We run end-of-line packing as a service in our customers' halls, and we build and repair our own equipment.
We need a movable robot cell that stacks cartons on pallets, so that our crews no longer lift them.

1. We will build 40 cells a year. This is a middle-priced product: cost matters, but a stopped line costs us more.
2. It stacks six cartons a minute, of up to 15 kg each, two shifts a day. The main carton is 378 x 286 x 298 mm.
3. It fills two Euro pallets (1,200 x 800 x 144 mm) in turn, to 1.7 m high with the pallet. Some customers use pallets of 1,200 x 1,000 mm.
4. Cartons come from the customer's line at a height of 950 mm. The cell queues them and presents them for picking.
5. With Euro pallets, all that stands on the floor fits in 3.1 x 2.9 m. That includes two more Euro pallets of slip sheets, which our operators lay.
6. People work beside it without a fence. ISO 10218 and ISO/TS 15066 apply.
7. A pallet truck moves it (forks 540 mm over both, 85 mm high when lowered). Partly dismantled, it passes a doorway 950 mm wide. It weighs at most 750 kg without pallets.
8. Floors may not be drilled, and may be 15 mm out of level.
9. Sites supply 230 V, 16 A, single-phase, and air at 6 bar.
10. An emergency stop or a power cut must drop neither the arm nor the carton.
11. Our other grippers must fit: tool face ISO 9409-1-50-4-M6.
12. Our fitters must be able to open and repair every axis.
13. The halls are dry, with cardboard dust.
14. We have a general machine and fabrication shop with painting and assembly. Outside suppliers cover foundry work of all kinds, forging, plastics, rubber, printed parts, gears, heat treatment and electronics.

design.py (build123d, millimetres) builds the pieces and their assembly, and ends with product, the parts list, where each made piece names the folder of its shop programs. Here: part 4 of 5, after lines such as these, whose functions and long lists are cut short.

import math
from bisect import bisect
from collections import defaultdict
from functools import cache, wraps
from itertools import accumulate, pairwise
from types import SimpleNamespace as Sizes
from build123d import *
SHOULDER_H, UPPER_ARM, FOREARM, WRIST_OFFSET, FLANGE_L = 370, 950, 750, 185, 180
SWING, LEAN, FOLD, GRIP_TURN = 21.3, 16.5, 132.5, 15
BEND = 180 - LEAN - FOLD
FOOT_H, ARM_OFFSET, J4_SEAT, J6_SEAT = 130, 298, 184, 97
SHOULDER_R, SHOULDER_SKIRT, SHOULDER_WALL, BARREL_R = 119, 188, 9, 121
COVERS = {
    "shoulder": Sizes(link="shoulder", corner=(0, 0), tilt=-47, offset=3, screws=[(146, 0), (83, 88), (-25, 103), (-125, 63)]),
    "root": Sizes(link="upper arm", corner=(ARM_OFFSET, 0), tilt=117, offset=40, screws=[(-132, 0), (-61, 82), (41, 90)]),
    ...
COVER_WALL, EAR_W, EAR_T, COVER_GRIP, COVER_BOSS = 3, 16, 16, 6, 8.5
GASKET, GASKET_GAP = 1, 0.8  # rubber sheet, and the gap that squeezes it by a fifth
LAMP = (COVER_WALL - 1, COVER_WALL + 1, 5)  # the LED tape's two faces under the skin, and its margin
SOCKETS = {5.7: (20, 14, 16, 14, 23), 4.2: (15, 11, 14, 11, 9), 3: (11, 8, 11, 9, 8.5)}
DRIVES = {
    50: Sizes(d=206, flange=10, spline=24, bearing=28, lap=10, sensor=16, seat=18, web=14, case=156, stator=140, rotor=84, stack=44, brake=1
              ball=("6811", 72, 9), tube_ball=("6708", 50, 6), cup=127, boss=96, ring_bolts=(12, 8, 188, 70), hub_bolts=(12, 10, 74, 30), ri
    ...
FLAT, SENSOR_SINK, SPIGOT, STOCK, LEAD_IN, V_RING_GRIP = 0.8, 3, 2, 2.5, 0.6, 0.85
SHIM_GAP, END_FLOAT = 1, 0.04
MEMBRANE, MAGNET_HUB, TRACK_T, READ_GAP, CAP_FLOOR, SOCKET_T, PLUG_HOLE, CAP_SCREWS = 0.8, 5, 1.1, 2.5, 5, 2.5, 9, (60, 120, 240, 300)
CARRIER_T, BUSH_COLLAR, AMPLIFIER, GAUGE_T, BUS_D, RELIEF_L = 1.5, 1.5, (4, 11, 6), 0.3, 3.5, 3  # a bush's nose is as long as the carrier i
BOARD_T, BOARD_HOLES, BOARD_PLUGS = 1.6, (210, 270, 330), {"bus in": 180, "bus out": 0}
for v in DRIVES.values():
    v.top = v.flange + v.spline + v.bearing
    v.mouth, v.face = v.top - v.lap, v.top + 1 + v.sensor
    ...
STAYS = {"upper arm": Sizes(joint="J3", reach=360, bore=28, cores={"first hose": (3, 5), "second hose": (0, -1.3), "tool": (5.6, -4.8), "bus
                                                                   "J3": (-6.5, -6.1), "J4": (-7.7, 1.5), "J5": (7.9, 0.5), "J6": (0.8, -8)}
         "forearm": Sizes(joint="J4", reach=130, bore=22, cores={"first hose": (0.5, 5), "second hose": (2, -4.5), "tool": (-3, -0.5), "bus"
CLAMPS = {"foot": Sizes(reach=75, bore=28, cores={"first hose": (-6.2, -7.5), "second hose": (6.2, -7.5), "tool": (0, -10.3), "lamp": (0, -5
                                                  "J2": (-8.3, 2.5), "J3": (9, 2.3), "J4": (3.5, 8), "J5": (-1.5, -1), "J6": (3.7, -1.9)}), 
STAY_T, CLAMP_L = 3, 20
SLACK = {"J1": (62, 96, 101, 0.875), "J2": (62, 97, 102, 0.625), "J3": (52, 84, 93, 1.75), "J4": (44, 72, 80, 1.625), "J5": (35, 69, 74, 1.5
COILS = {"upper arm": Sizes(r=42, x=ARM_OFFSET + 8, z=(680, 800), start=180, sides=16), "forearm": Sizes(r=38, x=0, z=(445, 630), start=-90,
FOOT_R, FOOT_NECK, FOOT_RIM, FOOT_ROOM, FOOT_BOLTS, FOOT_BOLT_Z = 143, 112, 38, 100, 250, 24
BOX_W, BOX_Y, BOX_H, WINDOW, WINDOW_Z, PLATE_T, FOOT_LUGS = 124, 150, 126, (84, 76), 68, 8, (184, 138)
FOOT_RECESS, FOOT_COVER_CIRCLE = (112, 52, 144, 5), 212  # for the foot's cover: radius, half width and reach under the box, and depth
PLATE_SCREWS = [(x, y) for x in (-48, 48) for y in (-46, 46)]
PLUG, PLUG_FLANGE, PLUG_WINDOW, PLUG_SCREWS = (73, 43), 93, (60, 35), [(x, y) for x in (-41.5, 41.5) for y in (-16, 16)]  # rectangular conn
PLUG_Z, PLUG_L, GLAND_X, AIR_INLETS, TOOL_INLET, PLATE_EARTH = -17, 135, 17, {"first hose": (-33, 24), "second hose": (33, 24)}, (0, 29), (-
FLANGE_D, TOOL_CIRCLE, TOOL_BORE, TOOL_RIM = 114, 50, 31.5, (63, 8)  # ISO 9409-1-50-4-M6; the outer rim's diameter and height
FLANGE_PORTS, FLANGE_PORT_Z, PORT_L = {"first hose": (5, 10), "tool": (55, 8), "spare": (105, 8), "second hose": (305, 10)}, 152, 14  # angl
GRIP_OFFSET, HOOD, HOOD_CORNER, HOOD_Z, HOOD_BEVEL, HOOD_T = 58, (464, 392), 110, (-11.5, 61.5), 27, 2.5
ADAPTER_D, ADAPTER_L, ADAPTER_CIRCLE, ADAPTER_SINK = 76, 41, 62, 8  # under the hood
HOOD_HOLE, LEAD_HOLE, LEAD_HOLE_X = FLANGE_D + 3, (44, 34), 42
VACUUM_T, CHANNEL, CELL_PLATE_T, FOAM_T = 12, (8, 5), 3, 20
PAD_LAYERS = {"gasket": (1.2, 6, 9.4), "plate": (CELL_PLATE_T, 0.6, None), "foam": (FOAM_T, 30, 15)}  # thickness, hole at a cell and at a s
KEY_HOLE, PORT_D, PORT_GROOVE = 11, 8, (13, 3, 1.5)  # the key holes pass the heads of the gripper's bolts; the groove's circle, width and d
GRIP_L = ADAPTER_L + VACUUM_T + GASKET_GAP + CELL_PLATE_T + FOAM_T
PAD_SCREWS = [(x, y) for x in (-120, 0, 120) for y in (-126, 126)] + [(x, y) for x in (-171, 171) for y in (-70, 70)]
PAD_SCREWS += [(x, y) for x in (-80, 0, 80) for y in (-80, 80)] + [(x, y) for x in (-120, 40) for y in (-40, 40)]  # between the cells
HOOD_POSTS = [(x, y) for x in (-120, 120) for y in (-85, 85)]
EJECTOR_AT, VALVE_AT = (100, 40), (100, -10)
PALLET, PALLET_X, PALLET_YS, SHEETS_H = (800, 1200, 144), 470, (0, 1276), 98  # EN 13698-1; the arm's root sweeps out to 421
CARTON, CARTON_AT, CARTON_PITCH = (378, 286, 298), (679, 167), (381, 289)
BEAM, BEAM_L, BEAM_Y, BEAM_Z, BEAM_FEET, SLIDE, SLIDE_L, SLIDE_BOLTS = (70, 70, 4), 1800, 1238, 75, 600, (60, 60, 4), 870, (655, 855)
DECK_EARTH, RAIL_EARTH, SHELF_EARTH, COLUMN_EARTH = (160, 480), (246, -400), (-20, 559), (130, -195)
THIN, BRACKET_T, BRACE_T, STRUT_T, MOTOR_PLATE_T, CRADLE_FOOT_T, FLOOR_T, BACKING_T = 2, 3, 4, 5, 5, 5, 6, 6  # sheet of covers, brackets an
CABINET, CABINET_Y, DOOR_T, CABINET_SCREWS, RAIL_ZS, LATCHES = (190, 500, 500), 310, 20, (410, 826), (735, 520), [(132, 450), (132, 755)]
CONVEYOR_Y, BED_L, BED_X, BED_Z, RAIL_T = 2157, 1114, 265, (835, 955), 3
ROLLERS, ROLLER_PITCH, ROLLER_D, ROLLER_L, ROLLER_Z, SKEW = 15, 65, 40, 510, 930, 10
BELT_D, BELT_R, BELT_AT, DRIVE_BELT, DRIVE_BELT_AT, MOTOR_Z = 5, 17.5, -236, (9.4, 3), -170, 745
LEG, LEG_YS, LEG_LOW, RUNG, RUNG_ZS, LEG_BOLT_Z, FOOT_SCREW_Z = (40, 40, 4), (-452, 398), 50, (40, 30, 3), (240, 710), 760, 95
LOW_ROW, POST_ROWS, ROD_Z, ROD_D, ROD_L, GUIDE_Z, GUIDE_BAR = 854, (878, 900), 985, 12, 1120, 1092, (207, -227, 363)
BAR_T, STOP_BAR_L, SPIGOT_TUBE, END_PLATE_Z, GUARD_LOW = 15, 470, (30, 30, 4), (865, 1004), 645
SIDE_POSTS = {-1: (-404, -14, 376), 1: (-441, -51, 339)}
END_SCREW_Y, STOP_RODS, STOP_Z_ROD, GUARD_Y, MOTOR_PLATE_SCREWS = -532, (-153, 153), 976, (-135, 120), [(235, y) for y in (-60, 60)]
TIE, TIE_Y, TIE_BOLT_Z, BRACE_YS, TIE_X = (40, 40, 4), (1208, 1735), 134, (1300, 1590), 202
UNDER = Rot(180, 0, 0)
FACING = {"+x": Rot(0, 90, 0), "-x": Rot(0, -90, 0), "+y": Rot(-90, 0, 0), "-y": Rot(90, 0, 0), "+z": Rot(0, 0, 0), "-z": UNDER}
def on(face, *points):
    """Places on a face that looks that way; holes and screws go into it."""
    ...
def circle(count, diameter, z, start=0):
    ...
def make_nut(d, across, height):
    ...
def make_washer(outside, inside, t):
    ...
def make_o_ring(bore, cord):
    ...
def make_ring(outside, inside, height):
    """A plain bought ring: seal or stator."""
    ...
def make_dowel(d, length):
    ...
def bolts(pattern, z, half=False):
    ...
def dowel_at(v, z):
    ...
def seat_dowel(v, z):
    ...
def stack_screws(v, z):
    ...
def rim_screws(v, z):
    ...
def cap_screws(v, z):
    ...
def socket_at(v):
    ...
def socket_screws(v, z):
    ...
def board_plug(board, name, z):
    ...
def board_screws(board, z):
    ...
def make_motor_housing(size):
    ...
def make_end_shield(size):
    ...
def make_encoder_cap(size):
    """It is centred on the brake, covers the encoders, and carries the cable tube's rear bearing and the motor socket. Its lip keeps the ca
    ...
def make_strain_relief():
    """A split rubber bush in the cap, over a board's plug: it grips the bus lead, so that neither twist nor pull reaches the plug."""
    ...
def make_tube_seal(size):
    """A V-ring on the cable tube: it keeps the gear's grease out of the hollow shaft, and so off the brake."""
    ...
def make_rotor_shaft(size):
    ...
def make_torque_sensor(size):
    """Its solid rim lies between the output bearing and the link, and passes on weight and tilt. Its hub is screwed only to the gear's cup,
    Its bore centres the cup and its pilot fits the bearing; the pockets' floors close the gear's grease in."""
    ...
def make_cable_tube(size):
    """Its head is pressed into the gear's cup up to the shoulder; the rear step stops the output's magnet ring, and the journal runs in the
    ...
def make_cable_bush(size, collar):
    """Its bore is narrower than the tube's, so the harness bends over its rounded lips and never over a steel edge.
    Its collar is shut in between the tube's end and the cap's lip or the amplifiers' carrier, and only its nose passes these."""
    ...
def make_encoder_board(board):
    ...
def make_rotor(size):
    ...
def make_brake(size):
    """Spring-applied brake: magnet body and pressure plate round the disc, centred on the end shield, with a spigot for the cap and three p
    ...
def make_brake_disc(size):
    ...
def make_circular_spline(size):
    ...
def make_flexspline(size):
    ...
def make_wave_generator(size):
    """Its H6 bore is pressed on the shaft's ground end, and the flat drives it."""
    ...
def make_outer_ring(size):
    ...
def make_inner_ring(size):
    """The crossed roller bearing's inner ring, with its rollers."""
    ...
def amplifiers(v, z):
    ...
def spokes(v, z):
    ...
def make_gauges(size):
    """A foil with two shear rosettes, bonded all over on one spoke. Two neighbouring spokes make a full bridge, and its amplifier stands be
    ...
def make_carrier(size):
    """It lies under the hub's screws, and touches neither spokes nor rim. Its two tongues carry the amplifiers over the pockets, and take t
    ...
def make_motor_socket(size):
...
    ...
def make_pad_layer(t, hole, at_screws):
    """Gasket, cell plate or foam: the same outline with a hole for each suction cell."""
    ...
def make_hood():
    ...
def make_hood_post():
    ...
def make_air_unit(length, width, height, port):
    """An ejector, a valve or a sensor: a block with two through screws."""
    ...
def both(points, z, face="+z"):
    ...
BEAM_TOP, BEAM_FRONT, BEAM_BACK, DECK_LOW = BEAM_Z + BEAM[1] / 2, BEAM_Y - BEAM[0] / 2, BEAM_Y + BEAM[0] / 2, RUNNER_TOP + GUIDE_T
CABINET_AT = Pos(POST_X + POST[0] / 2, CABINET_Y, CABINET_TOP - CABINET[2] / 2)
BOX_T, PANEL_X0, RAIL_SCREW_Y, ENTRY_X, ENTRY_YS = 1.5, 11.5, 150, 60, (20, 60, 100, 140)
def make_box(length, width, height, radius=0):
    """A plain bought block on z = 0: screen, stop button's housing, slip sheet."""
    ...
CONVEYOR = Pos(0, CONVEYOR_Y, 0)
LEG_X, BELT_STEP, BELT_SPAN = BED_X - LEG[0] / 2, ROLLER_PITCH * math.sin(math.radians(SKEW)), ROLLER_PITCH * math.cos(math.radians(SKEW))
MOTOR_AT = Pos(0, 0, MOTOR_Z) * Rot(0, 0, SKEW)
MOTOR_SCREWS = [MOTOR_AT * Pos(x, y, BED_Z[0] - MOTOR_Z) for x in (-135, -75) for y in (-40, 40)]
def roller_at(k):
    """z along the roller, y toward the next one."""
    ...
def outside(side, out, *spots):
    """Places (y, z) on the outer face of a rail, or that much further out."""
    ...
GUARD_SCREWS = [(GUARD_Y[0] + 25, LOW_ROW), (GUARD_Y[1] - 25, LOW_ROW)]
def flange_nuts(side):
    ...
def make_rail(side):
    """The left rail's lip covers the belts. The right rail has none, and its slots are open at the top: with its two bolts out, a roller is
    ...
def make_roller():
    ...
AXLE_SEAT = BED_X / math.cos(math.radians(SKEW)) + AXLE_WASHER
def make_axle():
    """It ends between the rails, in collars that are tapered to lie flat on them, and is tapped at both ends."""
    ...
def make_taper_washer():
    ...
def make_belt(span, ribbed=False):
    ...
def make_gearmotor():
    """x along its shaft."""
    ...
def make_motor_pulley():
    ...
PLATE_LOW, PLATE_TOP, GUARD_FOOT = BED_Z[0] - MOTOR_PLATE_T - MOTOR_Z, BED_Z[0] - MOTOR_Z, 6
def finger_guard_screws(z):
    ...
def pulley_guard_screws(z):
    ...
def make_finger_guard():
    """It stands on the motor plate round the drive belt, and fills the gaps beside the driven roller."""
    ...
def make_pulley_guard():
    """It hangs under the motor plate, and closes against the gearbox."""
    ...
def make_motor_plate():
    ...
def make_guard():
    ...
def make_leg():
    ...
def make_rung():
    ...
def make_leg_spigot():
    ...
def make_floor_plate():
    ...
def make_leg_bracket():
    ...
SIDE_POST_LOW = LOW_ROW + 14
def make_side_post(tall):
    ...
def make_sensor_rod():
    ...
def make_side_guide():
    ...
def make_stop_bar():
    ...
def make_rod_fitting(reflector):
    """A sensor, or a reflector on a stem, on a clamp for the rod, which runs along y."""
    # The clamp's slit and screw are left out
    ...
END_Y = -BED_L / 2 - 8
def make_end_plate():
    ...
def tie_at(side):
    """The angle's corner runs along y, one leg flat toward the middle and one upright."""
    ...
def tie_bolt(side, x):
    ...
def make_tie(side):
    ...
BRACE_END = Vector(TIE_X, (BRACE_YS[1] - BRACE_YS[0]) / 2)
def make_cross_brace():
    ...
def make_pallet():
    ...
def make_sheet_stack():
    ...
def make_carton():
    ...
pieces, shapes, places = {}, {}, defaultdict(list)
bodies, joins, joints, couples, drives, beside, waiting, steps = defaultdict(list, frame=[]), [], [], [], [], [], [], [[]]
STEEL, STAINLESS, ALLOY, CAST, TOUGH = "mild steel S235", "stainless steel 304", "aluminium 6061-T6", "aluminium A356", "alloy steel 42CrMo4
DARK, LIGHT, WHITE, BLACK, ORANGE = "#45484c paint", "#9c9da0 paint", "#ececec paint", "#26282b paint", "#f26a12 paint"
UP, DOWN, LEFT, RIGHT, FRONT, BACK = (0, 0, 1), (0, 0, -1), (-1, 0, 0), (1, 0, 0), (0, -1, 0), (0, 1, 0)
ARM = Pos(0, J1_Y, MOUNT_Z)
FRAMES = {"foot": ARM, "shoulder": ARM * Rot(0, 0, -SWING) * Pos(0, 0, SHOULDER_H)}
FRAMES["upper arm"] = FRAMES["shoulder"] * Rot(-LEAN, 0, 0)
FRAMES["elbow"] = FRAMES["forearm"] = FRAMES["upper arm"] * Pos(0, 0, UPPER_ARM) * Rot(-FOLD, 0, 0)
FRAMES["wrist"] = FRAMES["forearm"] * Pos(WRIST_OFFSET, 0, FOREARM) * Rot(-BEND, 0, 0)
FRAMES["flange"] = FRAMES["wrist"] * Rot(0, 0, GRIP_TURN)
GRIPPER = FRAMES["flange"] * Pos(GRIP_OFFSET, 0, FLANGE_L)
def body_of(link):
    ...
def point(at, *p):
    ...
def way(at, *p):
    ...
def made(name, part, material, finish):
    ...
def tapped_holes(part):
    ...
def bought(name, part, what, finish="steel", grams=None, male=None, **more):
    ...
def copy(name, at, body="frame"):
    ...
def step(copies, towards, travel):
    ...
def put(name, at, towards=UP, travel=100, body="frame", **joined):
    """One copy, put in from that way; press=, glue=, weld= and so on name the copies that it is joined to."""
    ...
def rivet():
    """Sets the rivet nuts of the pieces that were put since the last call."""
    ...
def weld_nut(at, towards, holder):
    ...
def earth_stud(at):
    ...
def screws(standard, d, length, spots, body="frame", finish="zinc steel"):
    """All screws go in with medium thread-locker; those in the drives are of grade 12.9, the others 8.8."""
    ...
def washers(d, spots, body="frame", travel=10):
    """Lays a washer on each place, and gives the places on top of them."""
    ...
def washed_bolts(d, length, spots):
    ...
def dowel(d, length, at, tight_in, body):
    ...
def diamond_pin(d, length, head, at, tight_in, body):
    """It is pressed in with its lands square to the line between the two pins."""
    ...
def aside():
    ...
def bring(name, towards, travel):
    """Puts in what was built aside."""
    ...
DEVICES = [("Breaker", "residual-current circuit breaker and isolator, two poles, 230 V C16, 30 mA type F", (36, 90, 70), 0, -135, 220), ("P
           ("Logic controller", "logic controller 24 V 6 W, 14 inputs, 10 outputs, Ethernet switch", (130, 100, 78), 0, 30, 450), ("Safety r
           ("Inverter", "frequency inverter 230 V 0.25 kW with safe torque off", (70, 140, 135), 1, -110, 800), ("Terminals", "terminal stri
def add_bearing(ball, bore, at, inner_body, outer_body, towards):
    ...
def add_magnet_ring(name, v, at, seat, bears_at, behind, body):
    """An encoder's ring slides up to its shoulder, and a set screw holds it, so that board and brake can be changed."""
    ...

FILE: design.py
def add_clamp(link, insert):
    bore, at, middle = CLAMPS[link].bore, FRAMES[link] * clamp_seat(link), FRAMES[link] * clamp_middle(link)
    clamp = put(bought(f"Harness clamp {bore}", make_harness_clamp(bore), f"two-shell pipe clamp {bore}", "black plastic", bore), at, way(at), 40, body_of(link))
    what = f"slit multi-hole cable insert {bore} x {CLAMP_L}, {len(CLAMPS[link].cores)} holes"
    put(bought(insert, make_clamp_insert(link), what, "black rubber", bore // 3, material="rubber NBR"), middle, way(middle), 25, body_of(link), press=clamp)


def add_stay(link):
    stay = STAYS[link]
    j = JOINTS[stay.joint]
    v, seat = DRIVES[j.size], FRAMES[link] * j.seat
    at = seat * clamp_at(link)
    aside()
    put(made(f"{link.capitalize()} stay", make_stay(link), STEEL, "zinc steel"), seat, body=link)
    add_clamp(link, f"Clamp insert {stay.bore}")
    screws("ISO4762", 4, stay.bore + 8 + (2 - stay.bore) % 5, [at * p for p in clamp_screws(stay.bore, stay.bore + 5)], link, "blackened steel")
    bring(f"{link} stay", way(seat, *DOWN), 30)
    if link == "upper arm":
        steps[-1][-1] = {"put": steps[-1][-1]["put"], "path": [way(seat, 0, 0, -25), way(seat, 0, stay.reach + 120, 0)]}
    screws("ISO4762", v.rear_bolts[1], v.cap_screw + 5, [seat * p for p in stay_screws(v, v.cap_back - STAY_T)], link, "blackened steel")


def build_drive(joint):
    """Builds a joint's drive on the bench, screws it into its link, and adds the torque sensor."""
    j = JOINTS[joint]
    v, size, g = DRIVES[j.size], j.size, DRIVES[j.size].grams
    seat, out, fixed, turning, rotor = FRAMES[j.motor] * j.seat, FRAMES[j.output] * j.out, body_of(j.motor), j.output, f"{joint} rotor"
    ahead, behind, length = way(seat), way(seat, *DOWN), v.face - v.cap_end
    motor, gear, black = f"frameless servo motor {v.stator} mm, 200 V {v.motor}", f"strain wave gear size {size}, {v.ratio}:1", "blackened steel"
    stayed = next((link for link, stay in STAYS.items() if stay.joint == joint), None)
    aside()
    housing = put(made(f"Motor housing {size}", make_motor_housing(size), ALLOY, "aluminium"), seat, body=fixed)
    dowel(v.dowel, v.dowel_l, seat * seat_dowel(v, v.flange)[0] * UNDER, housing, fixed)
    stator = put(bought(f"Stator {size}", make_ring(v.stator, v.rotor + 1.5, v.stack), motor, "copper", g.stator), seat * Pos(0, 0, v.stator_top - v.stack), behind, v.stack + 10, fixed, glue=housing)
    aside()
    shaft = put(made(f"Rotor shaft {size}", make_rotor_shaft(size), TOUGH, "steel"), seat, body=rotor)
    magnets = put(bought(f"Rotor {size}", make_rotor(size), motor, black, g.rotor), seat, behind, length, rotor, glue=shaft)
    front_rings, rear_rings = (add_bearing(v.ball, v.shaft, seat * Pos(0, 0, z), rotor, fixed, towards) for z, towards in ((v.front, ahead), (v.rear + v.front, behind)))
    bring(f"{joint} rotor set", behind, length)
    joins.extend([[front_rings[0], shaft, "press"], [rear_rings[0], shaft, "press"], [front_rings[1], housing, "press"]])
    shim = f"ground shim ring {v.ball[1] - 5} x {v.ball[1]}, from a set in steps of 0.02"
    put(bought(f"Bearing shim {size}", make_washer(v.ball[1] - 0.2, v.ball[1] - 5, SHIM_GAP - END_FLOAT), shim), seat * Pos(0, 0, v.rear + v.front - SHIM_GAP), behind, 50, fixed)
    put(made(f"End shield {size}", make_end_shield(size), ALLOY, "aluminium"), seat, behind, 50, fixed)
    brake = f"spring-applied brake 24 V {round(2 * v.holds + 5)} W, {v.holds} Nm, {v.case - 1} mm"
    step([copy(bought(f"Brake {size}", make_brake(size), brake, black, g.brake), seat, fixed), copy(bought(f"Brake disc {size}", make_brake_disc(size), brake, grams=g.disc), seat, rotor)], behind, 40)
    screws("ISO4762", v.rear_bolts[1], v.rear_bolts[3], [seat * at * UNDER for at in bolts(v.rear_bolts, v.cap_rim + v.rear_bolts[1] + 0.5, True)], fixed, black)
    add_magnet_ring(f"Motor encoder ring {size}", v, seat * Pos(0, 0, v.shaft_end), v.shaft - 1, (v.shaft - 1) / 2 - FLAT, behind, rotor)
    put(made(f"Encoder board {v.board}", make_encoder_board(v.board), "FR4", "green"), seat * Pos(0, 0, v.board_z - BOARD_T), behind, 20, fixed)
    screws("ISO4762", 3, 8, [seat * at * UNDER for at in board_screws(v.board, v.board_z - BOARD_T)], fixed, black)
    put(bought(f"Shaft seal {size}", make_ring(v.shaft_seal, v.shaft, 6), f"shaft seal {v.shaft} x {v.shaft_seal} x 6", "black rubber", round(v.shaft / 4), material="rubber NBR"), seat * Pos(0, 0, 2), ahead, 50, fixed, press=housing)
    wave = put(bought(f"Wave generator {size}", make_wave_generator(size), gear, grams=g.wave), seat, ahead, 50, rotor, press=shaft)
    put(bought(f"Circular spline {size}", make_circular_spline(size), gear, grams=g.spline), seat, ahead, 50, fixed)
    aside()
    tube = put(made(f"Cable tube {size}", make_cable_tube(size), STAINLESS, "stainless steel"), out, body=turning)
    put(bought(f"Tube seal {size}", make_tube_seal(size), f"V-ring seal for a shaft of {v.tube[0]}", "black rubber", round(size / 12), material="rubber NBR"), out * Pos(0, 0, v.wave[1]), ahead, 50, turning, press=tube)
    cup = put(bought(f"Flexspline {size}", make_flexspline(size), gear, grams=g.cup), out, ahead, 60, turning, press=tube)
    bring(f"{joint} cup", ahead, length)
    bearing = f"crossed roller bearing {v.race_bore} x {v.d} mm with mounting holes"
    step([copy(bought(f"Output bearing {size}", make_outer_ring(size), bearing, grams=g.outer), seat, fixed), copy(bought(f"Output hub {size}", make_inner_ring(size), bearing, grams=g.inner), out, turning)], ahead, 50)
    screws("ISO4762", *v.stack_screw, [seat * at for at in stack_screws(v, v.stack_screw[1] + 0.5)], fixed, black)
    add_magnet_ring(f"Output encoder ring {size}", v, out * Pos(0, 0, v.tube_step) * UNDER, v.tube_seat, v.tube_journal / 2, behind, turning)
    aside()
    cap = put(made(f"Encoder cap {size}", make_encoder_cap(size), ALLOY, "aluminium"), seat, body=fixed)
    bush = bought(f"Cable bush {size}", make_cable_bush(size, BUSH_COLLAR), f"flanged PTFE edge bush {v.bush} x {BUSH_COLLAR + CARRIER_T:g}", "white plastic", 2, material="PTFE")
    put(bush, seat * Pos(0, 0, v.cap_end + CARRIER_T + BUSH_COLLAR) * UNDER, ahead, 40, fixed, press=cap)
    joins.append([add_bearing(v.tube_ball, v.tube_seat, seat * Pos(0, 0, v.tube_end), turning, fixed, ahead)[1], cap, "press"])
    relief = bought("Strain relief", make_strain_relief(), f"split strain-relief grommet for a {BUS_D} mm cable in a {PLUG_HOLE} mm hole", "black rubber", 1, material="rubber NBR")
    for name in BOARD_PLUGS:
        put(relief, seat * board_plug(v.board, name, v.cap_back) * UNDER, behind, 10, fixed, press=cap)
    socket = f"keyed six-pole panel socket, pitch {v.socket}, 600 V {SOCKETS[v.socket][4]} A, for motor, earth and brake"
    put(bought(f"Motor socket {size}", make_motor_socket(size), socket, "black plastic", 6), seat * socket_at(v), behind, 20, fixed)
    screws("ISO4762", 3, 8, [seat * socket_at(v) * at for at in socket_screws(v, SOCKET_T)], fixed, black)
    bring(f"{joint} cap", behind, 40)
    screws("ISO4762", v.rear_bolts[1], v.cap_screw, [seat * at for at in cap_screws(v, v.cap_back)[:2 if stayed else 4]], fixed, black)
    if stayed == "forearm":
        add_stay(stayed)
    bring(f"{joint} drive", ahead, length + 20 + STAYS["forearm"].reach * (stayed == "forearm"))
    screws("ISO4762", v.ring_bolts[1], v.ring_bolts[3], [seat * at for at in bolts(v.ring_bolts, v.top - v.ring_bolts[1] - 0.5, True)], fixed, black)
    if stayed == "upper arm":
        add_stay(stayed)
    if j.band:
        put(made(f"{joint} ring", make_band(joint), ALLOY, ORANGE), seat * Pos(0, 0, -j.sunk), ahead, v.top + j.sunk + 10, fixed, glue="Foot-1" if j.sunk else housing)
    # The sensor gets its dowel and sleeve, then its gauges, which are cured in the oven and wired to the amplifiers on the carrier; it is calibrated both ways before it goes on
    aside()
    sensor = put(made(f"Torque sensor {size}", make_torque_sensor(size), TOUGH, "steel"), out, body=turning)
    dowel(v.dowel, v.dowel_l, out * dowel_at(v, v.face - v.dowel_l / 2)[0], sensor, turning)
    collar = v.hub_top - v.top - 1
    sleeve = bought(f"Cable sleeve {size}", make_cable_bush(size, collar), f"stepped PTFE edge bush {v.bush} x {collar + CARRIER_T:g}", "white plastic", size // 5, material="PTFE")
    put(sleeve, out * Pos(0, 0, v.top + 1), ahead, 20, turning, press=sensor)
    for at in spokes(v, v.hub_top):
        put(bought(f"Strain gauges {size}", make_gauges(size), "foil with two shear rosettes 350 ohm", "#c8862a plastic", size / 1000), out * at, ahead, 20, turning, glue=sensor)
    carrier = put(made(f"Amplifier carrier {size}", make_carrier(size), STAINLESS, "stainless steel"), out, ahead, 20, turning)
    amplifier = bought("Gauge amplifier", make_box(*AMPLIFIER), "bridge amplifier 24 V 7 mA with RS-485 and 5 V bridge supply, potted with its leads", "black plastic", 1)
    for at in amplifiers(v, v.carrier_top):
        put(amplifier, out * at, ahead, 20, turning, glue=carrier)
    bring(f"{joint} sensor", ahead, 20)
    screws("ISO4762", v.rim_bolts[1], v.rim_bolts[3], [out * at for at in rim_screws(v, v.face - v.rim_bolts[1] - 0.5)], turning, black)
    screws("ISO4762", v.hub_bolts[1], v.hub_bolts[3], [out * at for at in bolts(v.hub_bolts, v.carrier_top)], turning, black)
    parent, child = (turning, fixed) if joint == "J4" else (fixed, turning)
    axis = {"J2": behind, "J4": behind, "J5": behind}.get(joint, ahead)
    joints.append({"name": joint, "type": "hinge", "on": parent, "moves": child, "at": point(seat, 0, 0, v.top - v.bearing / 2), "axis": axis, "range": RANGES[joint]})
    joints.append({"name": rotor, "type": "hinge", "on": fixed, "moves": rotor, "at": point(seat, 0, 0, v.front / 2), "axis": axis})
    couples.append({"follows": rotor, "drive": joint, "ratio": v.ratio * (1 if joint == "J4" else -1), "between": [wave, cup], "unit": True})
    drives.append({"joint": joint, "by": [stator, magnets], "rated": v.rated, "peak": v.peak, "speed": SPEEDS[joint], "brake": True})


# The arm's own ranges. In the cell, the controller's safety zones keep it off the pedestal, the cabinet and itself.
RANGES = {joint: [round(-reach - now, 1), round(reach - now, 1)] for joint, reach, now in
          (("J1", 210, -SWING), ("J2", 180, LEAN), ("J3", 270, FOLD - 90), ("J4", 210, 0), ("J5", 180, BEND), ("J6", 225, GRIP_TURN))}
SPEEDS = {"J1": 80, "J2": 80, "J3": 120, "J4": 180, "J5": 180, "J6": 180}


def add_link(link):
    return put(made(link.capitalize(), make_link(link), CAST, WHITE), FRAMES[link], body=link)


def add_seal(joint, casting):
    """The lip seal in the mouth of the link that a joint turns; it passes over the sensor with 1 mm to spare, and runs on the output bearing."""
    # Lip seals are plain rings of their nominal sizes, without the lip's grip
    j = JOINTS[joint]
    v, out = DRIVES[j.size], FRAMES[j.output] * j.out
    put(bought(f"Joint seal {j.size}", make_ring(v.seal, v.d, v.lap - 2), f"lip seal {v.d} x {v.seal} x {v.lap - 2}", "black rubber", round(v.d / 6), material="rubber NBR"),
        out * Pos(0, 0, v.mouth + 1), way(out, *DOWN), 20 + j.sunk, j.output, press=casting)


def close_joint(joint, name):
    """Brings the link that was built aside onto its joint, and screws the two together through the cover's opening."""
    j = JOINTS[joint]
    v, out = DRIVES[j.size], FRAMES[j.output] * j.out
    bring(name, way(out, *(DOWN if joint == "J4" else UP)), 60 + j.sunk)
    seats = [out * at for at in bolts(v.out_bolts, v.face + (v.web or 12))]
    screws("ISO4762", v.out_bolts[1], v.out_bolts[3], washers(v.out_bolts[1], seats, j.output, v.out_bolts[3] + 10) if v.washed else seats, j.output, "blackened steel")


def port_seat(name):
    return FRAMES["flange"] * JOINTS["J6"].out * flange_port(name) * Pos(0, 0, -1)

def build_arm():
    aside()
    put(made("Foot", make_foot(), CAST, BLACK), ARM)
    aside()
    put(made("Foot cover", make_foot_cover(), STEEL, "zinc steel"), ARM)
    add_clamp("foot", "Foot clamp insert")
    screws("ISO7380", 4, 40, [ARM * at * UNDER for at in foot_clamp_screws(-THIN)])
    step([copy(bought("Nut M4", make_nut(4, 7, 3.2), "ISO4032 M4", "zinc steel"), ARM * at) for at in foot_clamp_screws(CLAMPS["foot"].bore + 5)], UP, 10)
    bring("foot cover", DOWN, 60)
    screws("ISO7380", 4, 8, [ARM * at for at in foot_cover_screws(FOOT_RECESS[3] - THIN)])
    bring("foot", UP, 30)
    screws("ISO4762", 12, 40, [ARM * at for at in foot_bolts(FOOT_BOLT_Z)], finish="blackened steel")
    for joint, link in (("J1", "shoulder"), ("J2", "upper arm"), ("J3", "elbow")):
        build_drive(joint)
        aside()
        casting = add_link(link)
        add_seal(joint, casting)
        close_joint(joint, link)
    add_seal("J4", casting)
    aside()
    add_link("forearm")
    build_drive("J4")
    close_joint("J4", "forearm")
    build_drive("J5")
    aside()
    add_seal("J5", add_link("wrist"))
    close_joint("J5", "wrist")
    build_drive("J6")
    aside()
    add_seal("J6", put(made("Tool flange", make_tool_flange(), ALLOY, BLACK), FRAMES["flange"] * JOINTS["J6"].out, body="flange"))
    close_joint("J6", "tool flange")
    plate = ARM * PLATE_AT
    aside()
    put(made("Connector plate", make_connector_plate(), STEEL, BLACK), plate)
    earth_stud(plate * Pos(*PLATE_EARTH) * UNDER)
    bring("connector plate", FRONT, 100)
    screws("ISO7380", 5, 16, [plate * Pos(*p, PLATE_T) for p in PLATE_SCREWS], finish="blackened steel")
    unit, at = "keyed rectangular connector, size 10B, with a crimp insert of 42 poles 250 V 10 A and earth, hood and glands", plate * Pos(0, PLUG_Z, PLATE_T)
    step([copy(bought("Robot socket", make_robot_socket(), unit, "#3a3c40 paint", 220), at), copy(bought("Robot plug", make_robot_plug(), unit, "#3a3c40 paint", 300), at)], FRONT, 100)
    screws("ISO4762", 4, 10, [at * Pos(*p, 4) for p in PLUG_SCREWS])
    fitting = bought("Air fitting", make_fitting(10, 8, 14, PORT_L, 4), "bulkhead push-in fitting M10 for a 6 mm hose on either side", "nickel", 16, male=(10, 0, -8))
    blank = bought("Port plug", make_fitting(8, 8, 12, PORT_L, 0), "blanked fitting M8 for a spare port", "nickel", 12, male=(8, 0, -8))
    tool_socket = bought("Tool socket", make_fitting(8, 8, 12, PORT_L, 0), "keyed eight-pole panel socket M8, 30 V 1.5 A", "nickel", 10, male=(8, 0, -8))
    step([copy(fitting, plate * Pos(*p, PLATE_T)) for p in AIR_INLETS.values()] + [copy(tool_socket, plate * Pos(*TOOL_INLET, PLATE_T))], FRONT, 20)
    for name in FLANGE_PORTS:
        put({"tool": tool_socket, "spare": blank}.get(name, fitting), port_seat(name), way(port_seat(name)), 20, "flange")
    for cover, c in COVERS.items():
        frame, out = FRAMES[c.link], way(FRAMES[c.link] * cover_face(cover))
        put(made(f"{cover.capitalize()} gasket", make_gasket(cover), "rubber NBR", "black rubber"), frame * cover_face(cover), out, 100, c.link)
        aside()
        shell = put(made(f"{cover.capitalize()} cover", make_cover(cover), "PA12", WHITE), frame, body=c.link)
        if cover == "shoulder":
            lens = put(made("Light strip", make_light_strip(-1, LAMP[0], 0), "PA12", "#f26a12 plastic"), frame, out, 30, c.link, glue=shell)
            put(bought("Status lamp", make_light_strip(*LAMP), "self-adhesive LED tape 24 V 1 W, 10 wide", "white plastic", 4), frame, [-k for k in out], 30, c.link, glue=lens)
        bring(f"{cover} cover", out, 100)
        screws("ISO4762", 5, 16, [frame * at for at in cover_screws(cover, COVER_GRIP)], c.link, "blackened steel")


def build_gripper():
    face, top, held = GRIPPER * Pos(-GRIP_OFFSET, 0, 0), GRIPPER * Pos(0, 0, ADAPTER_L), "flange"
    put(bought("Dowel 6x14", make_dowel(6, 14), "ISO2338 6x14"), face * circle(1, TOOL_CIRCLE, -7)[0], DOWN, 20, held, press="Tool flange-1")
    aside()
    plate = put(made("Vacuum plate", make_vacuum_plate(), ALLOY, "aluminium"), top, body=held)
    first, second = adapter_dowels(ADAPTER_L + 6)
    dowel(6, 14, face * first * UNDER, plate, held)
    diamond_pin(6, 14, 8, face * second * UNDER, plate, held)
    put(made("Gripper adapter", make_gripper_adapter(), ALLOY, "aluminium"), face, UP, 20, held)
    screws("ISO4762", 5, 40, [face * at for at in adapter_screws(ADAPTER_SINK)], held)
    put(bought("Port seal", make_o_ring(10, 2), "ORING 10x2", "black rubber", material="rubber NBR"), top * Pos(*EJECTOR_AT, PORT_GROOVE[2] / 2), UP, 20, held)
    put(bought("Ejector", make_air_unit(90, 30, 28, PORT_D), "multi-stage vacuum ejector, 250 Nl/min of air at 4 bar, sucks 130 Nl/min at -400 mbar, with non-return valve, dust filter, silencer, blow-off port and vacuum switch 24 V", "black plastic", 160), top * Pos(*EJECTOR_AT), UP, 50, held)
    put(bought("Gripper valve", make_air_unit(70, 24, 28, 0), "valve block 24 V 2 W, 700 Nl/min, with two inlets to one gallery: a double solenoid valve for sucking, which holds without power, and a spring-return valve for blow-off", "black plastic", 110), top * Pos(*VALVE_AT), UP, 50, held)
    screws("ISO4762", 4, 35, [top * at for unit in (EJECTOR_AT, VALVE_AT) for at in unit_screws(unit, -28)], held)
    step([copy(bought("Hood post", make_hood_post(), "hexagon spacer M5 x 50, male and female", "aluminium", 11, male=(5, 0, -6)), top * Pos(*p) * UNDER, held) for p in HOOD_POSTS], UP, 20)
    put(made("Hood", make_hood(), "ABS", "#1d1e20 plastic"), GRIPPER * Pos(0, 0, HOOD_Z[1]) * UNDER, UP, 100, held)
    screws("ISO7380", 5, 12, [GRIPPER * Pos(*p, HOOD_Z[0]) * UNDER for p in HOOD_POSTS], held, "blackened steel")
    # The gripper is turned over on the bench for its pad, and is leak-tested there. Its four bolts go in through the finished pad
    put(made("Pad gasket", make_pad_layer(*PAD_LAYERS["gasket"]), "foam", "black rubber"), top * Pos(0, 0, VACUUM_T), DOWN, 30, held)
    step([copy(bought("Spacer washer", make_washer(9, 4.3, GASKET_GAP), "ISO7089 M4", "zinc steel"), top * Pos(*p, VACUUM_T), held) for p in PAD_SCREWS], DOWN, 10)
    plate = put(made("Cell plate", make_pad_layer(*PAD_LAYERS["plate"]), ALLOY, "aluminium"), top * Pos(0, 0, VACUUM_T + GASKET_GAP), DOWN, 30, held)
    screws("ISO10642", 4, 12, [GRIPPER * Pos(*p, GRIP_L - FOAM_T) for p in PAD_SCREWS], held)
    put(made("Foam pad", make_pad_layer(*PAD_LAYERS["foam"]), "foam", "#1a1a1a rubber"), GRIPPER * Pos(0, 0, GRIP_L - FOAM_T), DOWN, 30, held, glue=plate)
    bring("gripper", DOWN, 70)
    screws("ISO4762", 6, 55, [top * at for at in gripper_bolts(VACUUM_T - 7)], held)
    steps[-1][-1]["travel"] += FOAM_T + 15


def build_conveyor():
    c = CONVEYOR
    turns = {1: Pos(), -1: Rot(0, 0, 180)}
    for y in LEG_YS:
        aside()
        legs_ = [put(made("Leg", make_leg(), STEEL, DARK), c * Pos(side * LEG_X, y, LEG_LOW) * turn) for side, turn in turns.items()]
        for z in RUNG_ZS:
            put(made("Rung", make_rung(), STEEL, DARK), c * Pos(LEG[0] / 2 - LEG_X, y, z) * FACING["+x"], FRONT, weld=legs_)
        rivet()
        for side, turn in turns.items():
            at = c * Pos(side * (LEG_X + 1), y, 0) * turn
            aside()
            plate = put(made("Floor plate", make_floor_plate(), STEEL, "zinc steel"), at)
            put(made("Leg spigot", make_leg_spigot(), STEEL, "zinc steel"), at * Pos(0, 0, FLOOR_T), weld=plate)
            rivet()
            bring(f"foot {side} at {y}", DOWN, 90)
            washed_bolts(8, 20, [c * at for at in outside(side, 0, (y, FOOT_SCREW_Z))])
        bring(f"leg frame at {y}", UP, 100)
    for side, hand in ((-1, "left"), (1, "right")):
        put(made(f"Tie {hand}", make_tie(side), STEEL, DARK), tie_at(side), UP, 50)
        rivet()
        screws("ISO4017", 8, 20, on("+z", (side * TIE_X, BEAM_Y, BEAM_TOP + TIE[2])) + tie_bolt(side, LEG_X - LEG[0] / 2 - TIE[2]))
    middle = Pos(0, sum(BRACE_YS) / 2, BEAM_TOP + TIE[2])
    for layer, side in enumerate((1, -1)):
        at = middle * Rot(0, 0, side * BRACE_END.get_angle(Vector(RIGHT)))
        ends = [at * Pos(k * BRACE_END.length, 0) for k in (-1, 1)]
        if layer:
            step([copy(bought("Brace spacer", make_washer(16, 6.4, BRACE_T), f"spacer 16 x 6.4 x {BRACE_T}", "zinc steel", 5), end) for end in ends], UP, 20)
        put(made("Cross brace", make_cross_brace(), STEEL, DARK), at * Pos(0, 0, layer * BRACE_T))
        screws("ISO7380", 6, 16 + layer * BRACE_T, [end * Pos(0, 0, (layer + 1) * BRACE_T) for end in ends])
    screws("ISO4017", 6, 16, [middle * Pos(0, 0, 2 * BRACE_T)])
    put(bought("Nut M6", make_nut(6, 10, 5.2), "ISO4032 M6", "zinc steel"), middle * UNDER, DOWN, 15)
    along, unit = way(roller_at(0)), "conveyor roller 40 x 510 with two round-belt grooves, a ribbed seat, ball bearings and an axle of 12, tapped M8 at both ends"

    def add_rail(side, hand):
        aside()
        rail = put(made(f"Rail {hand}", make_rail(side), STEEL, DARK), c)
        for at in flange_nuts(side):
            weld_nut(c * at, (-side, 0, 0), rail)
        rivet()
        bring(f"{hand} rail", along, 60)

    aside()
    add_rail(-1, "left")
    rollers = []
    for k in range(ROLLERS):
        rollers.append(copy(bought("Roller", make_roller(), unit, "zinc steel", 800), c * roller_at(k), f"roller {k + 1}"))
        step([rollers[-1], copy(bought("Roller axle", make_axle(), unit, "zinc steel", 470), c * roller_at(k))], along, 60)
        joints.append({"name": f"roller {k + 1}", "type": "hinge", "on": "frame", "moves": f"roller {k + 1}", "at": point(c * roller_at(k)), "axis": along})
    add_rail(1, "right")
    for end in (Pos(), UNDER):
        seats = [c * roller_at(k) * end * Pos(0, 0, AXLE_SEAT) for k in range(ROLLERS)]
        step([copy(bought("Taper washer", make_taper_washer(), f"taper washer 18 x 8.4, {SKEW} degrees", "zinc steel", 6), at) for at in seats], way(seats[0]), 15)
        screws("ISO4017", 8, 20, seats)
    earth_stud(c * Pos(*RAIL_EARTH, BED_Z[0]) * UNDER)
    unit = "geared motor 230 V 120 W, 140 rpm, 7 Nm, with belt pulley"
    aside()
    put(made("Motor plate", make_motor_plate(), STEEL, DARK), c)
    motor = [copy(bought("Conveyor motor", make_gearmotor(), unit, BLACK, 6500), c * MOTOR_AT), copy(bought("Motor pulley", make_motor_pulley(), unit, grams=180), c * MOTOR_AT * FACING["+x"], "pulley")]
    step(motor, DOWN, 50)
    screws("ISO4017", 6, 16, [c * at for at in MOTOR_SCREWS])
    put(made("Finger guard", make_finger_guard(), "PA12", "#45484c plastic"), c * MOTOR_AT)
    screws("ISO4762", 4, 10, [c * MOTOR_AT * at for at in finger_guard_screws(PLATE_TOP + GUARD_FOOT)])
    bring("conveyor drive", DOWN, 120)
    screws("ISO4017", 6, 16, [c * at for at in both(MOTOR_PLATE_SCREWS, BED_Z[0] - MOTOR_PLATE_T, "-z")])
    joints.append({"name": "conveyor", "type": "hinge", "on": "frame", "moves": "pulley", "at": point(c * MOTOR_AT, -135, 0, 0), "axis": along})
    drives.append({"joint": "conveyor", "by": motor, "rated": 7, "peak": 14, "speed": 840, "brake": False})
    middle = ROLLERS // 2
    belts = [copy(bought("Drive belt", make_belt(ROLLER_Z - MOTOR_Z, True), "elastic ribbed belt, four ribs PJ, 456 long", "#30343a rubber", 14, material="rubber EPDM"), c * roller_at(middle) * Pos(0, 0, DRIVE_BELT_AT) * Rot(0, 0, -90))]
    couples.append({"follows": f"roller {middle + 1}", "drive": "conveyor", "between": [rollers[middle], motor[1]], "belt": belts[0]})
    for k in sorted(range(ROLLERS - 1), key=lambda k: abs(k + 0.5 - middle)):
        belts.append(copy(bought("Roller belt", make_belt(BELT_SPAN), "round belt 5 mm, polyurethane, 224 long", "#30343a rubber", 6, material="TPU"), c * roller_at(k) * Pos(0, 0, BELT_AT)))
        driver, follower = (k, k + 1) if k >= middle else (k + 1, k)
        couples.append({"follows": f"roller {follower + 1}", "drive": f"roller {driver + 1}", "between": [rollers[follower], rollers[driver]], "belt": belts[-1]})
    # The belts are endless and elastic: each is slipped over the end of a roller while that one's bolts are out
    steps[-1].append({"put": belts, "in_place": "wound"})
    put(made("Pulley guard", make_pulley_guard(), "PA12", "#45484c plastic"), c * MOTOR_AT, way(MOTOR_AT, *LEFT), 40)
    screws("ISO4762", 4, 10, [c * MOTOR_AT * at for at in pulley_guard_screws(PLATE_LOW - GUARD_FOOT)])
    bring("roller bed", UP, 250)
    for side, turn in turns.items():
        out = (side, 0, 0)
        for y in LEG_YS:
            put(made("Leg bracket", make_leg_bracket(), STEEL, "zinc steel"), c * Pos(side * BED_X, y, 0) * Rot(0, 0, 90 * side) * FACING["-y"], out, 30)
            screws("ISO4017", 6, 16, [c * at for at in outside(side, BRACE_T, (y - 38, LOW_ROW), (y + 38, LOW_ROW))])
            screws("ISO4017", 8, 20, [c * at for at in outside(side, BRACE_T, (y, LEG_BOLT_Z))])
        tall = [side > 0 and k > 0 for k in range(3)]
        for y, high in zip(SIDE_POSTS[side], tall):
            put(made("Guide post" if high else "Rod post", make_side_post(high), ALLOY, "aluminium"), c * Pos(side * (BED_X + 10), y, SIDE_POST_LOW) * turn, out, 30)
            screws("ISO4762", 6, 35, [c * at for at in outside(side, 20, *[(y, z) for z in POST_ROWS])])
        fittings = [put(bought(name, make_rod_fitting(name == "Reflector"), *ON_RODS[name]), c * Pos(side * (BED_X + 10), y, ROD_Z) * turn, UP, 50) for y, name in ROD_FITTINGS[side]]
        put(made("Sensor rod", make_sensor_rod(), STAINLESS, "stainless steel"), c * Pos(side * (BED_X + 10), -520, ROD_Z) * FACING["+y"], BACK, ROD_L + 20, clamp=fittings)
        screws("ISO4026", 6, 12, [c * Pos(side * (BED_X + 10), y, ROD_Z + ROD_D / 2 + 12) for y, high in zip(SIDE_POSTS[side], tall) if not high])
    put(made("Belt guard", make_guard(), STAINLESS, "stainless steel"), c, LEFT, 130)
    screws("ISO4017", 6, 16, [c * at for at in outside(-1, THIN, *GUARD_SCREWS)])
    put(made("End plate", make_end_plate(), STEEL, DARK), c, FRONT, 60)
    screws("ISO4017", 6, 16, [c * at for side in turns for at in outside(side, RAIL_T, *[(END_SCREW_Y, z) for z in POST_ROWS])])
    x, front, _ = GUIDE_BAR
    ys = SIDE_POSTS[1][1:]
    adjustable("Side guide", make_side_guide(), c * Pos(x + BAR_T / 2, front, GUIDE_Z) * FACING["+y"], 110, [c * at for at in on("+x", *[(x, y, GUIDE_Z) for y in ys])], BED_X - x, 20)
    y = END_Y + 42
    adjustable("Stop bar", make_stop_bar(), c * Pos(-STOP_BAR_L / 2, y - BAR_T / 2, STOP_Z_ROD) * FACING["+x"] * Rot(0, 0, -90), 200,
               [c * at for at in on("-y", *[(x, y, STOP_Z_ROD) for x in STOP_RODS])], 42 - RAIL_T, RAIL_T)


# One beam crosses the bed at the stop, and two sensors see the cartons along the guide. The reflectors serve the barriers of the feeding line
ON_RODS = {"Beam sender": ("through-beam sender 24 V 0.5 W on a rod clamp", "#77797c plastic", 50), "Beam receiver": ("through-beam receiver 24 V 0.5 W on a rod clamp", "#77797c plastic", 50),
           "Carton sensor": ("photoelectric proximity sensor 24 V 0.5 W, range 300 mm, on a rod clamp", "#77797c plastic", 50), "Reflector": ("reflector 64 x 80 on a rod clamp", "#b4b4b4 plastic", 70)}
ROD_FITTINGS = {-1: [(-375, "Reflector"), (-480, "Beam sender"), (585, "Reflector")], 1: [(-480, "Beam receiver"), (-100, "Carton sensor"), (270, "Carton sensor"), (560, "Reflector")]}


def adjustable(name, part, at, length, roots, reach, wall):
    """A bar on two threaded rods, each locked in it by a nut and held through a wall by a nut on either side."""
    nut, out, back = bought("Nut M10", make_nut(10, 16, 8.4), "ISO4032 M10", "zinc steel"), way(roots[0]), way(roots[0], *DOWN)
    aside()
    put(made(name, part, ALLOY, "aluminium"), at)
    pieces[name]["threads"] = tapped_holes(part)
    screws("ROD", 10, length, [root * Pos(0, 0, length + 1) for root in roots])
    for z in (BAR_T, reach - 8.4):
        step([copy(nut, root * Pos(0, 0, z)) for root in roots], out, length)
    bring(name.lower(), back, length - reach + 5)
    step([copy(nut, root * Pos(0, 0, reach + wall)) for root in roots], out, length - reach)


def lay_out_work():
    pallet = bought("Pallet", make_pallet(), "Euro pallet EPAL 1", "spruce", 25000, material="spruce", prop=True)
    carton = bought("Carton", make_carton(), "filled carton 378 x 286 x 298", "#e8e8e8 paint", 5000, material="card", prop=True)
    laid, before = {}, len(bodies["frame"])
    for side in (-1, 1):
        for y in PALLET_YS:
            laid[side, y] = put(pallet, Pos(side * (PALLET_X + PALLET[0] / 2) - PALLET[0] / 2, y, 0), UP, 160)
        put(bought("Sheet stack", make_sheet_stack(), "stack of slip sheets 1190 x 795", "#a9835a paint", 20000, material="card", prop=True), Pos(side * (PALLET_X + PALLET[0] / 2), y + PALLET[1] / 2, PALLET[2]), rests=laid[side, y])
    sheet = put(bought("Slip sheet", make_box(790, 1180, 2, 25), "slip sheet 1180 x 790", "#a9835a paint", 400, material="card", prop=True), Pos(PALLET_X + PALLET[0] / 2 - 5, PALLET[1] / 2, PALLET[2]), body="load")
    for column, row in [(0, 0)] + [(column, row) for row in (1, 2, 3) for column in (0, 1)]:
        put(carton, Pos(CARTON_AT[0] + column * CARTON_PITCH[0], CARTON_AT[1] + row * CARTON_PITCH[1], PALLET[2] + 2), UP, 310, "load", rests=sheet)
    beside.extend(bodies["frame"][before:] + bodies["load"])
    # The cabinet's door opens only over an empty pallet place. The load is carted off with its pallet, which here stays behind
    joints.append({"name": "load", "type": "slide", "on": "frame", "moves": "load", "at": point(places[pallet][2], PALLET[0] / 2, PALLET[1] / 2, PALLET[2]), "axis": list(FRONT), "range": [0, 2800], "loose": True})
    put(carton, CONVEYOR * Pos(GUIDE_BAR[0] - CARTON[1] / 2 - 1, 30, ROLLER_Z + ROLLER_D / 2) * Rot(0, 0, 90), UP, 200)
    put(carton, GRIPPER * Pos(0, 0, GRIP_L), DOWN, 30, "flange")


def copies(name):
    return [at * shapes[name] for at in places[name]]


# ================================================================ cables and hoses
# Place in the bundle that runs through the cable tubes, diameter and colour.
CORES = {"first hose": ((-3.05, 0), 6, "black plastic"), "second hose": ((3.05, 0), 6, "black plastic"), "tool": ((0, 4.3), 4.5, "black rubber"),
         "bus": ((0, -3.7), BUS_D, "grey rubber"), "earth": ((-3.4, -4.4), 2.5, "#8fb822 plastic"), "lamp": ((0, 9), 2.5, "grey rubber"),
         "J1": ((20, 0), 9, "orange plastic"), "J2": ((-10.7, 0), 9, "orange plastic"), "J3": ((9.9, 0), 7.5, "orange plastic"),
         "J4": ((4.2, -5.5), 5, "orange plastic"), "J5": ((-4.4, 5.4), 4.5, "orange plastic"), "J6": ((4.4, 5.4), 4.5, "orange plastic")}
HARNESS_BEND, FOOT_RUN = 45, 20  # the harness crosses the foot at that height
BLACK_CABLE, EARTH_WIRE = "black rubber", "#8fb822 plastic"


def spot(frame, *p, body="frame"):
    return body, (frame * Pos(*p)).position


def spots(frame, *points, body="frame"):
    return [spot(frame, *p, body=body) for p in points]


def shifted(line, u, v):
    """The line of one core, which lies at (u, v) in its bundle and follows it round every corner."""
    ways = [(b - a).normalized() for (_, a), (_, b) in pairwise(line)]
    across = ways[0].cross(Vector(UP if abs(ways[0].Z) < 0.9 else BACK)).normalized()
    off, out = across * u + across.cross(ways[0]) * v, []
    for (body, p), before, after in zip(line, ways[:1] + ways, ways + ways[-1:]):
        mitre = before + after
        slide = off.dot(mitre) / before.dot(mitre)
        out.append((body, p + off - before * slide))
        off -= mitre * slide
    return out


def cable(d, finish, corners, bend=None, last_bend=None):
    """A cable along straights between corners, each rounded to its bend, or as widely as its neighbours allow."""
    runs = [b - a for (_, a), (_, b) in pairwise(corners)]
    ways = [run.normalized() for run in runs]
    halves = [0, *(math.tan(math.radians(a.get_angle(b)) / 2) for a, b in pairwise(ways)), 0]
    room = [0.96 * run.length / max(a + b, 1e-6) for run, (a, b) in zip(runs, pairwise(halves))]
    through_ = []
    for k, ((body, p), before, after) in enumerate(zip(corners, ways[:1] + ways, ways + ways[-1:])):
        cut = min(k == len(runs) - 1 and last_bend or bend or 5 * d, *room[max(k - 1, 0):k + 1]) * halves[k]
        for at, ahead in [(p - before * cut, before), (p + after * cut, after)] if cut > 0.5 else [(p, (before + after).normalized())]:
            through_.append([body, [round(c, 2) for c in at], [round(c, 4) for c in ahead]])
    return {"d": d, "finish": finish, "through": through_}


def in_link(link, *points):
    return spots(FRAMES[link], *points, body=body_of(link))


def in_drive(joint, *points):
    j = JOINTS[joint]
    return spots(FRAMES[j.motor] * j.seat, *points, body=body_of(j.motor))


def at_output(joint, *points):
    j = JOINTS[joint]
    return spots(FRAMES[j.output] * j.out, *points, body=j.output)


def through_clamp(link, place=(0, 0)):
    """Four corners in line with a harness clamp, or with one hole of its insert, from the foot's socket outward."""
    ends = [(clamp_middle(link) * Pos(*place, z)).position for z in (-32, -CLAMP_L / 2 - 1, CLAMP_L / 2 + 1, 32)]
    return in_link(link, *sorted(ends, key=lambda p: p.Y + p.Z))


def slack(name, start):
    """The corners of a coil of slack, in its drive's coordinates; it begins an eighth of a turn past a terminal."""
    radius, first, last, turns = SLACK[name]
    count, angle = round(8 * turns), math.degrees(math.atan2(start.Y, start.X))
    return [(start.X, start.Y, first)] + [Vector(radius / math.cos(math.pi / 8), 0, first + (last - first) * k / count).rotate(Axis.Z, angle + 45 * (k + 1)) for k in range(count + 1)]


def harness_coil(link):
    coil = COILS[link]
    first, last = coil.z
    return in_link(link, *[Vector(coil.r, 0, first + (last - first) * k / coil.sides).rotate(Axis.Z, coil.start + 60 * k) + (coil.x, 0) for k in range(coil.sides + 1)])


def bundle():
    """The middle line from the foot's socket to the tool flange, and where in it each cable tube's rear and front end lie. It is loose in the tubes, and twists from clamp to clamp."""
    line, rear, front = in_link("foot", (0, -BOX_Y, WINDOW_Z + PLUG_Z), (0, -132, WINDOW_Z + PLUG_Z)) + through_clamp("foot") + in_link("foot", (0, 0, FOOT_RUN)), {}, {}
    beyond_joint = {"J1": in_link("shoulder", (0, 0, -92), (-62, 0, -62), (-62, 0, 0)),
                    "J2": in_link("upper arm", (ARM_OFFSET, 0, 0), (ARM_OFFSET + 25, 30, 280)) + through_clamp("upper arm") + harness_coil("upper arm") + in_link("upper arm", (ARM_OFFSET + 7, 0, UPPER_ARM)),
                    "J3": in_link("elbow", (0, 0, 0)), "J4": through_clamp("forearm") + harness_coil("forearm") + in_link("forearm", (-58, 0, FOREARM)),
                    "J5": in_link("wrist", (-50, 0, 0), (0, 0, -16)), "J6": []}
    for joint, j in JOINTS.items():
        v = DRIVES[j.size]
        ends = in_drive(joint, (0, 0, v.cap_end)) + at_output(joint, (0, 0, v.carrier_top))
        rear[joint], front[joint] = (len(line) + 1, len(line)) if joint == "J4" else (len(line), len(line) + 1)
        line += (ends[::-1] if joint == "J4" else ends) + beyond_joint[joint]
    return line, rear, front

def arm_cables():
    line, rear, front = bundle()
    core, laid = {name: shifted(line, *place) for name, (place, _, _) in CORES.items()}, []
    for link, clamp in CLAMPS.items():
        k = line.index(through_clamp(link)[0])
        for name, place in clamp.cores.items():
            core[name][k:k + 4] = through_clamp(link, place)

    def lay(name, corners, last_bend=None):
        laid.append(cable(*CORES[name][1:], corners, HARNESS_BEND, last_bend))

    def drive(joint):
        return DRIVES[JOINTS[joint].size]

    def behind(joint, at, out):
        """A terminal on a drive's back, and a corner that far behind the cap."""
        x, y, z = at.position
        return in_drive(joint, (x, y, z), (x, y, drive(joint).cap_end - out))

    def motor(joint):
        v = drive(joint)
        high = SOCKETS[v.socket][2]
        return behind(joint, socket_at(v) * Pos(0, 0, high / 2), high + 3.5 * CORES[joint][1])

    def board(joint, name, out=17):
        """From a board's plug straight through its strain relief."""
        v = drive(joint)
        plug, corner = behind(joint, board_plug(v.board, name, v.board_z - BOARD_T), out)
        return [plug, *in_drive(joint, board_plug(v.board, name, v.cap_back - RELIEF_L).position), corner]

    def earth_lug(joint, k, out):
        v = drive(joint)
        return behind(joint, cap_screws(v, v.cap_back - v.rear_bolts[1])[k], out)

    def amplifier(joint, k, out=16):
        v = drive(joint)
        x, y, z = amplifiers(v, v.carrier_top + AMPLIFIER[2])[k].position
        return at_output(joint, (x, y, z), (x, y, z + out))

    def u_turn(start, end):
        """From a terminal round into a cable tube's end, a little past it."""
        (body, a), (_, b) = start[-1], end
        back = (a - start[0][1]).normalized()
        b += back * (a - b).dot(back)
        return start + [(body, b + (b - a).normalized() * 6), end]

    def coiled(name, place, joint, start, end):
        """From a terminal through a coil of slack into a cable tube's end. place: at_output or in_drive."""
        coil = slack(name, start)
        (body, mouth), (_, middle) = end, place(joint, (0, 0, 0))[0]
        along, last = place(joint, (0, 0, 1))[0][1] - middle, place(joint, coil[-1])[0][1]
        return place(joint, start, *coil) + [(body, mouth + along * (last - mouth).dot(along)), end]

    x, y, _ = (JOINTS["J1"].seat * socket_at(drive("J1"))).position
    lay("J1", core["J1"][:1] + in_link("foot", (20, -128, WINDOW_Z + PLUG_Z), (x, -100, FOOT_RUN), (x, y, FOOT_RUN)) + motor("J1")[:1])
    lay("J4", core["J4"][:rear["J4"]] + u_turn(motor("J4"), core["J4"][rear["J4"]])[::-1])
    lay("J2", core["J2"][:front["J1"] + 3] + in_link("shoulder", (-66, 0, 78), (-56, 61, 78)) + motor("J2")[::-1])
    branch = {"J3": rear["J3"] - 2, "J5": rear["J5"] - 2, "J6": front["J5"] + 1}
    for joint, k in branch.items():
        lay(joint, core[joint][:k + 1] + motor(joint)[::-1])
    for joint in JOINTS:
        v = drive(joint)
        laid.append(cable(v.lead[0] - 2, CORES[joint][2], in_drive(joint, (0, v.lead[1], v.cap_back), (0, v.lead[1], v.stator_top - v.stack))))
        out = SOCKETS[v.socket][2] + 8
        lay("earth", behind(joint, socket_at(v) * Pos(-3, 0, SOCKETS[v.socket][2] / 2), out) + earth_lug(joint, 1 if joint == "J1" else 0, out)[::-1])
    v, run = drive("J4"), core["earth"]
    lug = bolts(v.out_bolts, v.face + v.web + v.out_bolts[1])[0].position
    lay("earth", u_turn(earth_lug("J4", 1, 20), run[rear["J4"]]) + coiled("earth", at_output, "J4", lug, run[front["J4"]])[::-1])
    lay("earth", spots(ARM * PLATE_AT, (*PLATE_EARTH, -14), (*PLATE_EARTH, -28), (PLATE_EARTH[0] - 10, PLUG_Z, -28), (PLATE_EARTH[0] - 10, PLUG_Z, 0)))
    run = core["bus"]
    lay("bus", run[:rear["J1"] - 1] + board("J1", "bus in", 45)[::-1])
    for joint in JOINTS:
        v, plug, high = drive(joint), "bus in" if joint == "J4" else "bus out", drive(joint).carrier_top + AMPLIFIER[2]
        if joint == "J6":
            lay("bus", coiled(joint, in_drive, joint, board_plug(v.board, plug, v.board_z - BOARD_T).position, run[rear[joint]]) + u_turn(amplifier(joint, 0), run[front[joint]])[::-1])
        else:
            lay("bus", u_turn(board(joint, plug), run[rear[joint]]) + coiled(joint, at_output, joint, amplifiers(v, high)[0].position, run[front[joint]])[::-1])
        # On the sensor, the bus goes half round the hub from one amplifier to the other, and a ribbon joins each spoke's gauges to the nearer one
        (first, second), end = amplifiers(v, high - 2), AMPLIFIER[1] / 2
        arc = circle(6, 2 * math.hypot(first.position.X, first.position.Y) / math.cos(math.pi / 6), high - 2, 75)[:3]
        lay("bus", at_output(joint, *[at.position for at in (first * Pos(0, end), *arc, second * Pos(0, -end))]))
        for k, spoke in enumerate(spokes(v, v.hub_top + GAUGE_T)):
            side = 1 if k % 2 else -1
            ribbon = (spoke * Pos(0, -side * 0.2 * v.sensor, 0.4), amplifiers(v, v.carrier_top + 1)[k // 2] * Pos(0, side * end))
            laid.append(cable(0.8, CORES["bus"][2], at_output(joint, *[at.position for at in ribbon])))
    lay("bus", amplifier("J1", 1, 30) + in_link("shoulder", (-45, -35, -60), (-45, -35, 40)) + board("J2", "bus in", 40)[::-1])
    lay("bus", amplifier("J2", 1) + run[front["J2"] + 1:rear["J3"] - 1] + board("J3", "bus in", 25)[::-1])
    lay("bus", amplifier("J3", 1, 36) + amplifier("J4", 1, 45)[::-1])  # the two amplifiers' leads meet in a plug
    lay("bus", board("J4", "bus out", 30) + run[rear["J4"] + 1:rear["J5"] - 1] + in_link("forearm", (-30, -25, FOREARM - 20)) + board("J5", "bus in")[::-1])
    lay("bus", amplifier("J5", 1, 13) + in_link("wrist", (-41, -22, 0)) + board("J6", "bus in", 19)[::-1])
    lay("lamp", core["lamp"][:front["J1"] + 2] + in_link("shoulder", (-64, -62, -62), (-64, -62, 68), (-78, -28, 68), (-78, -28, 20), (-88, 0, 20), (LAMP[1] - SHOULDER_R, 0, 20)))
    valve, ejector = (GRIPPER * Pos(*at, ADAPTER_L - 14) for at in (VALVE_AT, EJECTOR_AT))
    for name, y in (("second hose", -7), ("first hose", 1), ("tool", 8)):
        run, d = core[name], CORES[name][1]
        run[:2] = spots(ARM * PLATE_AT, *[(*AIR_INLETS.get(name, TOOL_INLET), z) for z in (0, -45)])
        corner = ("flange", run[-1][1] + Vector(way(FRAMES["flange"])) * (FLANGE_PORT_Z - J6_SEAT - drive("J6").carrier_top))
        lay(name, run[:-1] + [corner] + spots(port_seat(name), (0, 0, -8), body="flange"), 3.1 * d)
        # The gripper's own lead plugs into the flange, and goes down through the hood to the valve
        down = [(LEAD_HOLE_X, VALVE_AT[1] + y, z) for z in (FLANGE_PORT_Z - FLANGE_L, ADAPTER_L - 14)]
        outward = spots(port_seat(name), (0, 0, PORT_L), (0, 0, PORT_L + 28), body="flange")[:1 + (name != "first hose")]
        lay(name, outward + spots(GRIPPER, *down, body="flange") + spots(valve, (-35, y, 0), body="flange"))
    for d, z in ((8, -5), (6, 5)):  # to the ejector's nozzle, and to its blow-off port
        laid.append(cable(d, "black plastic", spots(valve, (35, -3, z), (75, -3, z), body="flange") + spots(ejector, (75, 3, z), (45, 3, z), body="flange")))
    laid.append(cable(3, BLACK_CABLE, spots(valve, (0, 12, 0), body="flange") + spots(ejector, (0, -15, 0), body="flange")))
    return laid


def terminal(name, top, along=0, out=30, deep=35):
    """A terminal on the top or the underside of a device in the cabinet, and a corner that far from it."""
    _, _, (_, high, _), rail, y, _ = next(device for device in DEVICES if device[0] == name)
    way_ = 1 if top else -1
    return spots(Pos(CABINET_AT.position.X + PANEL_X0 + THIN + deep, CABINET_Y + y + along, RAIL_ZS[rail]), (0, 0, way_ * high / 2), (0, 0, way_ * (high / 2 + out)))
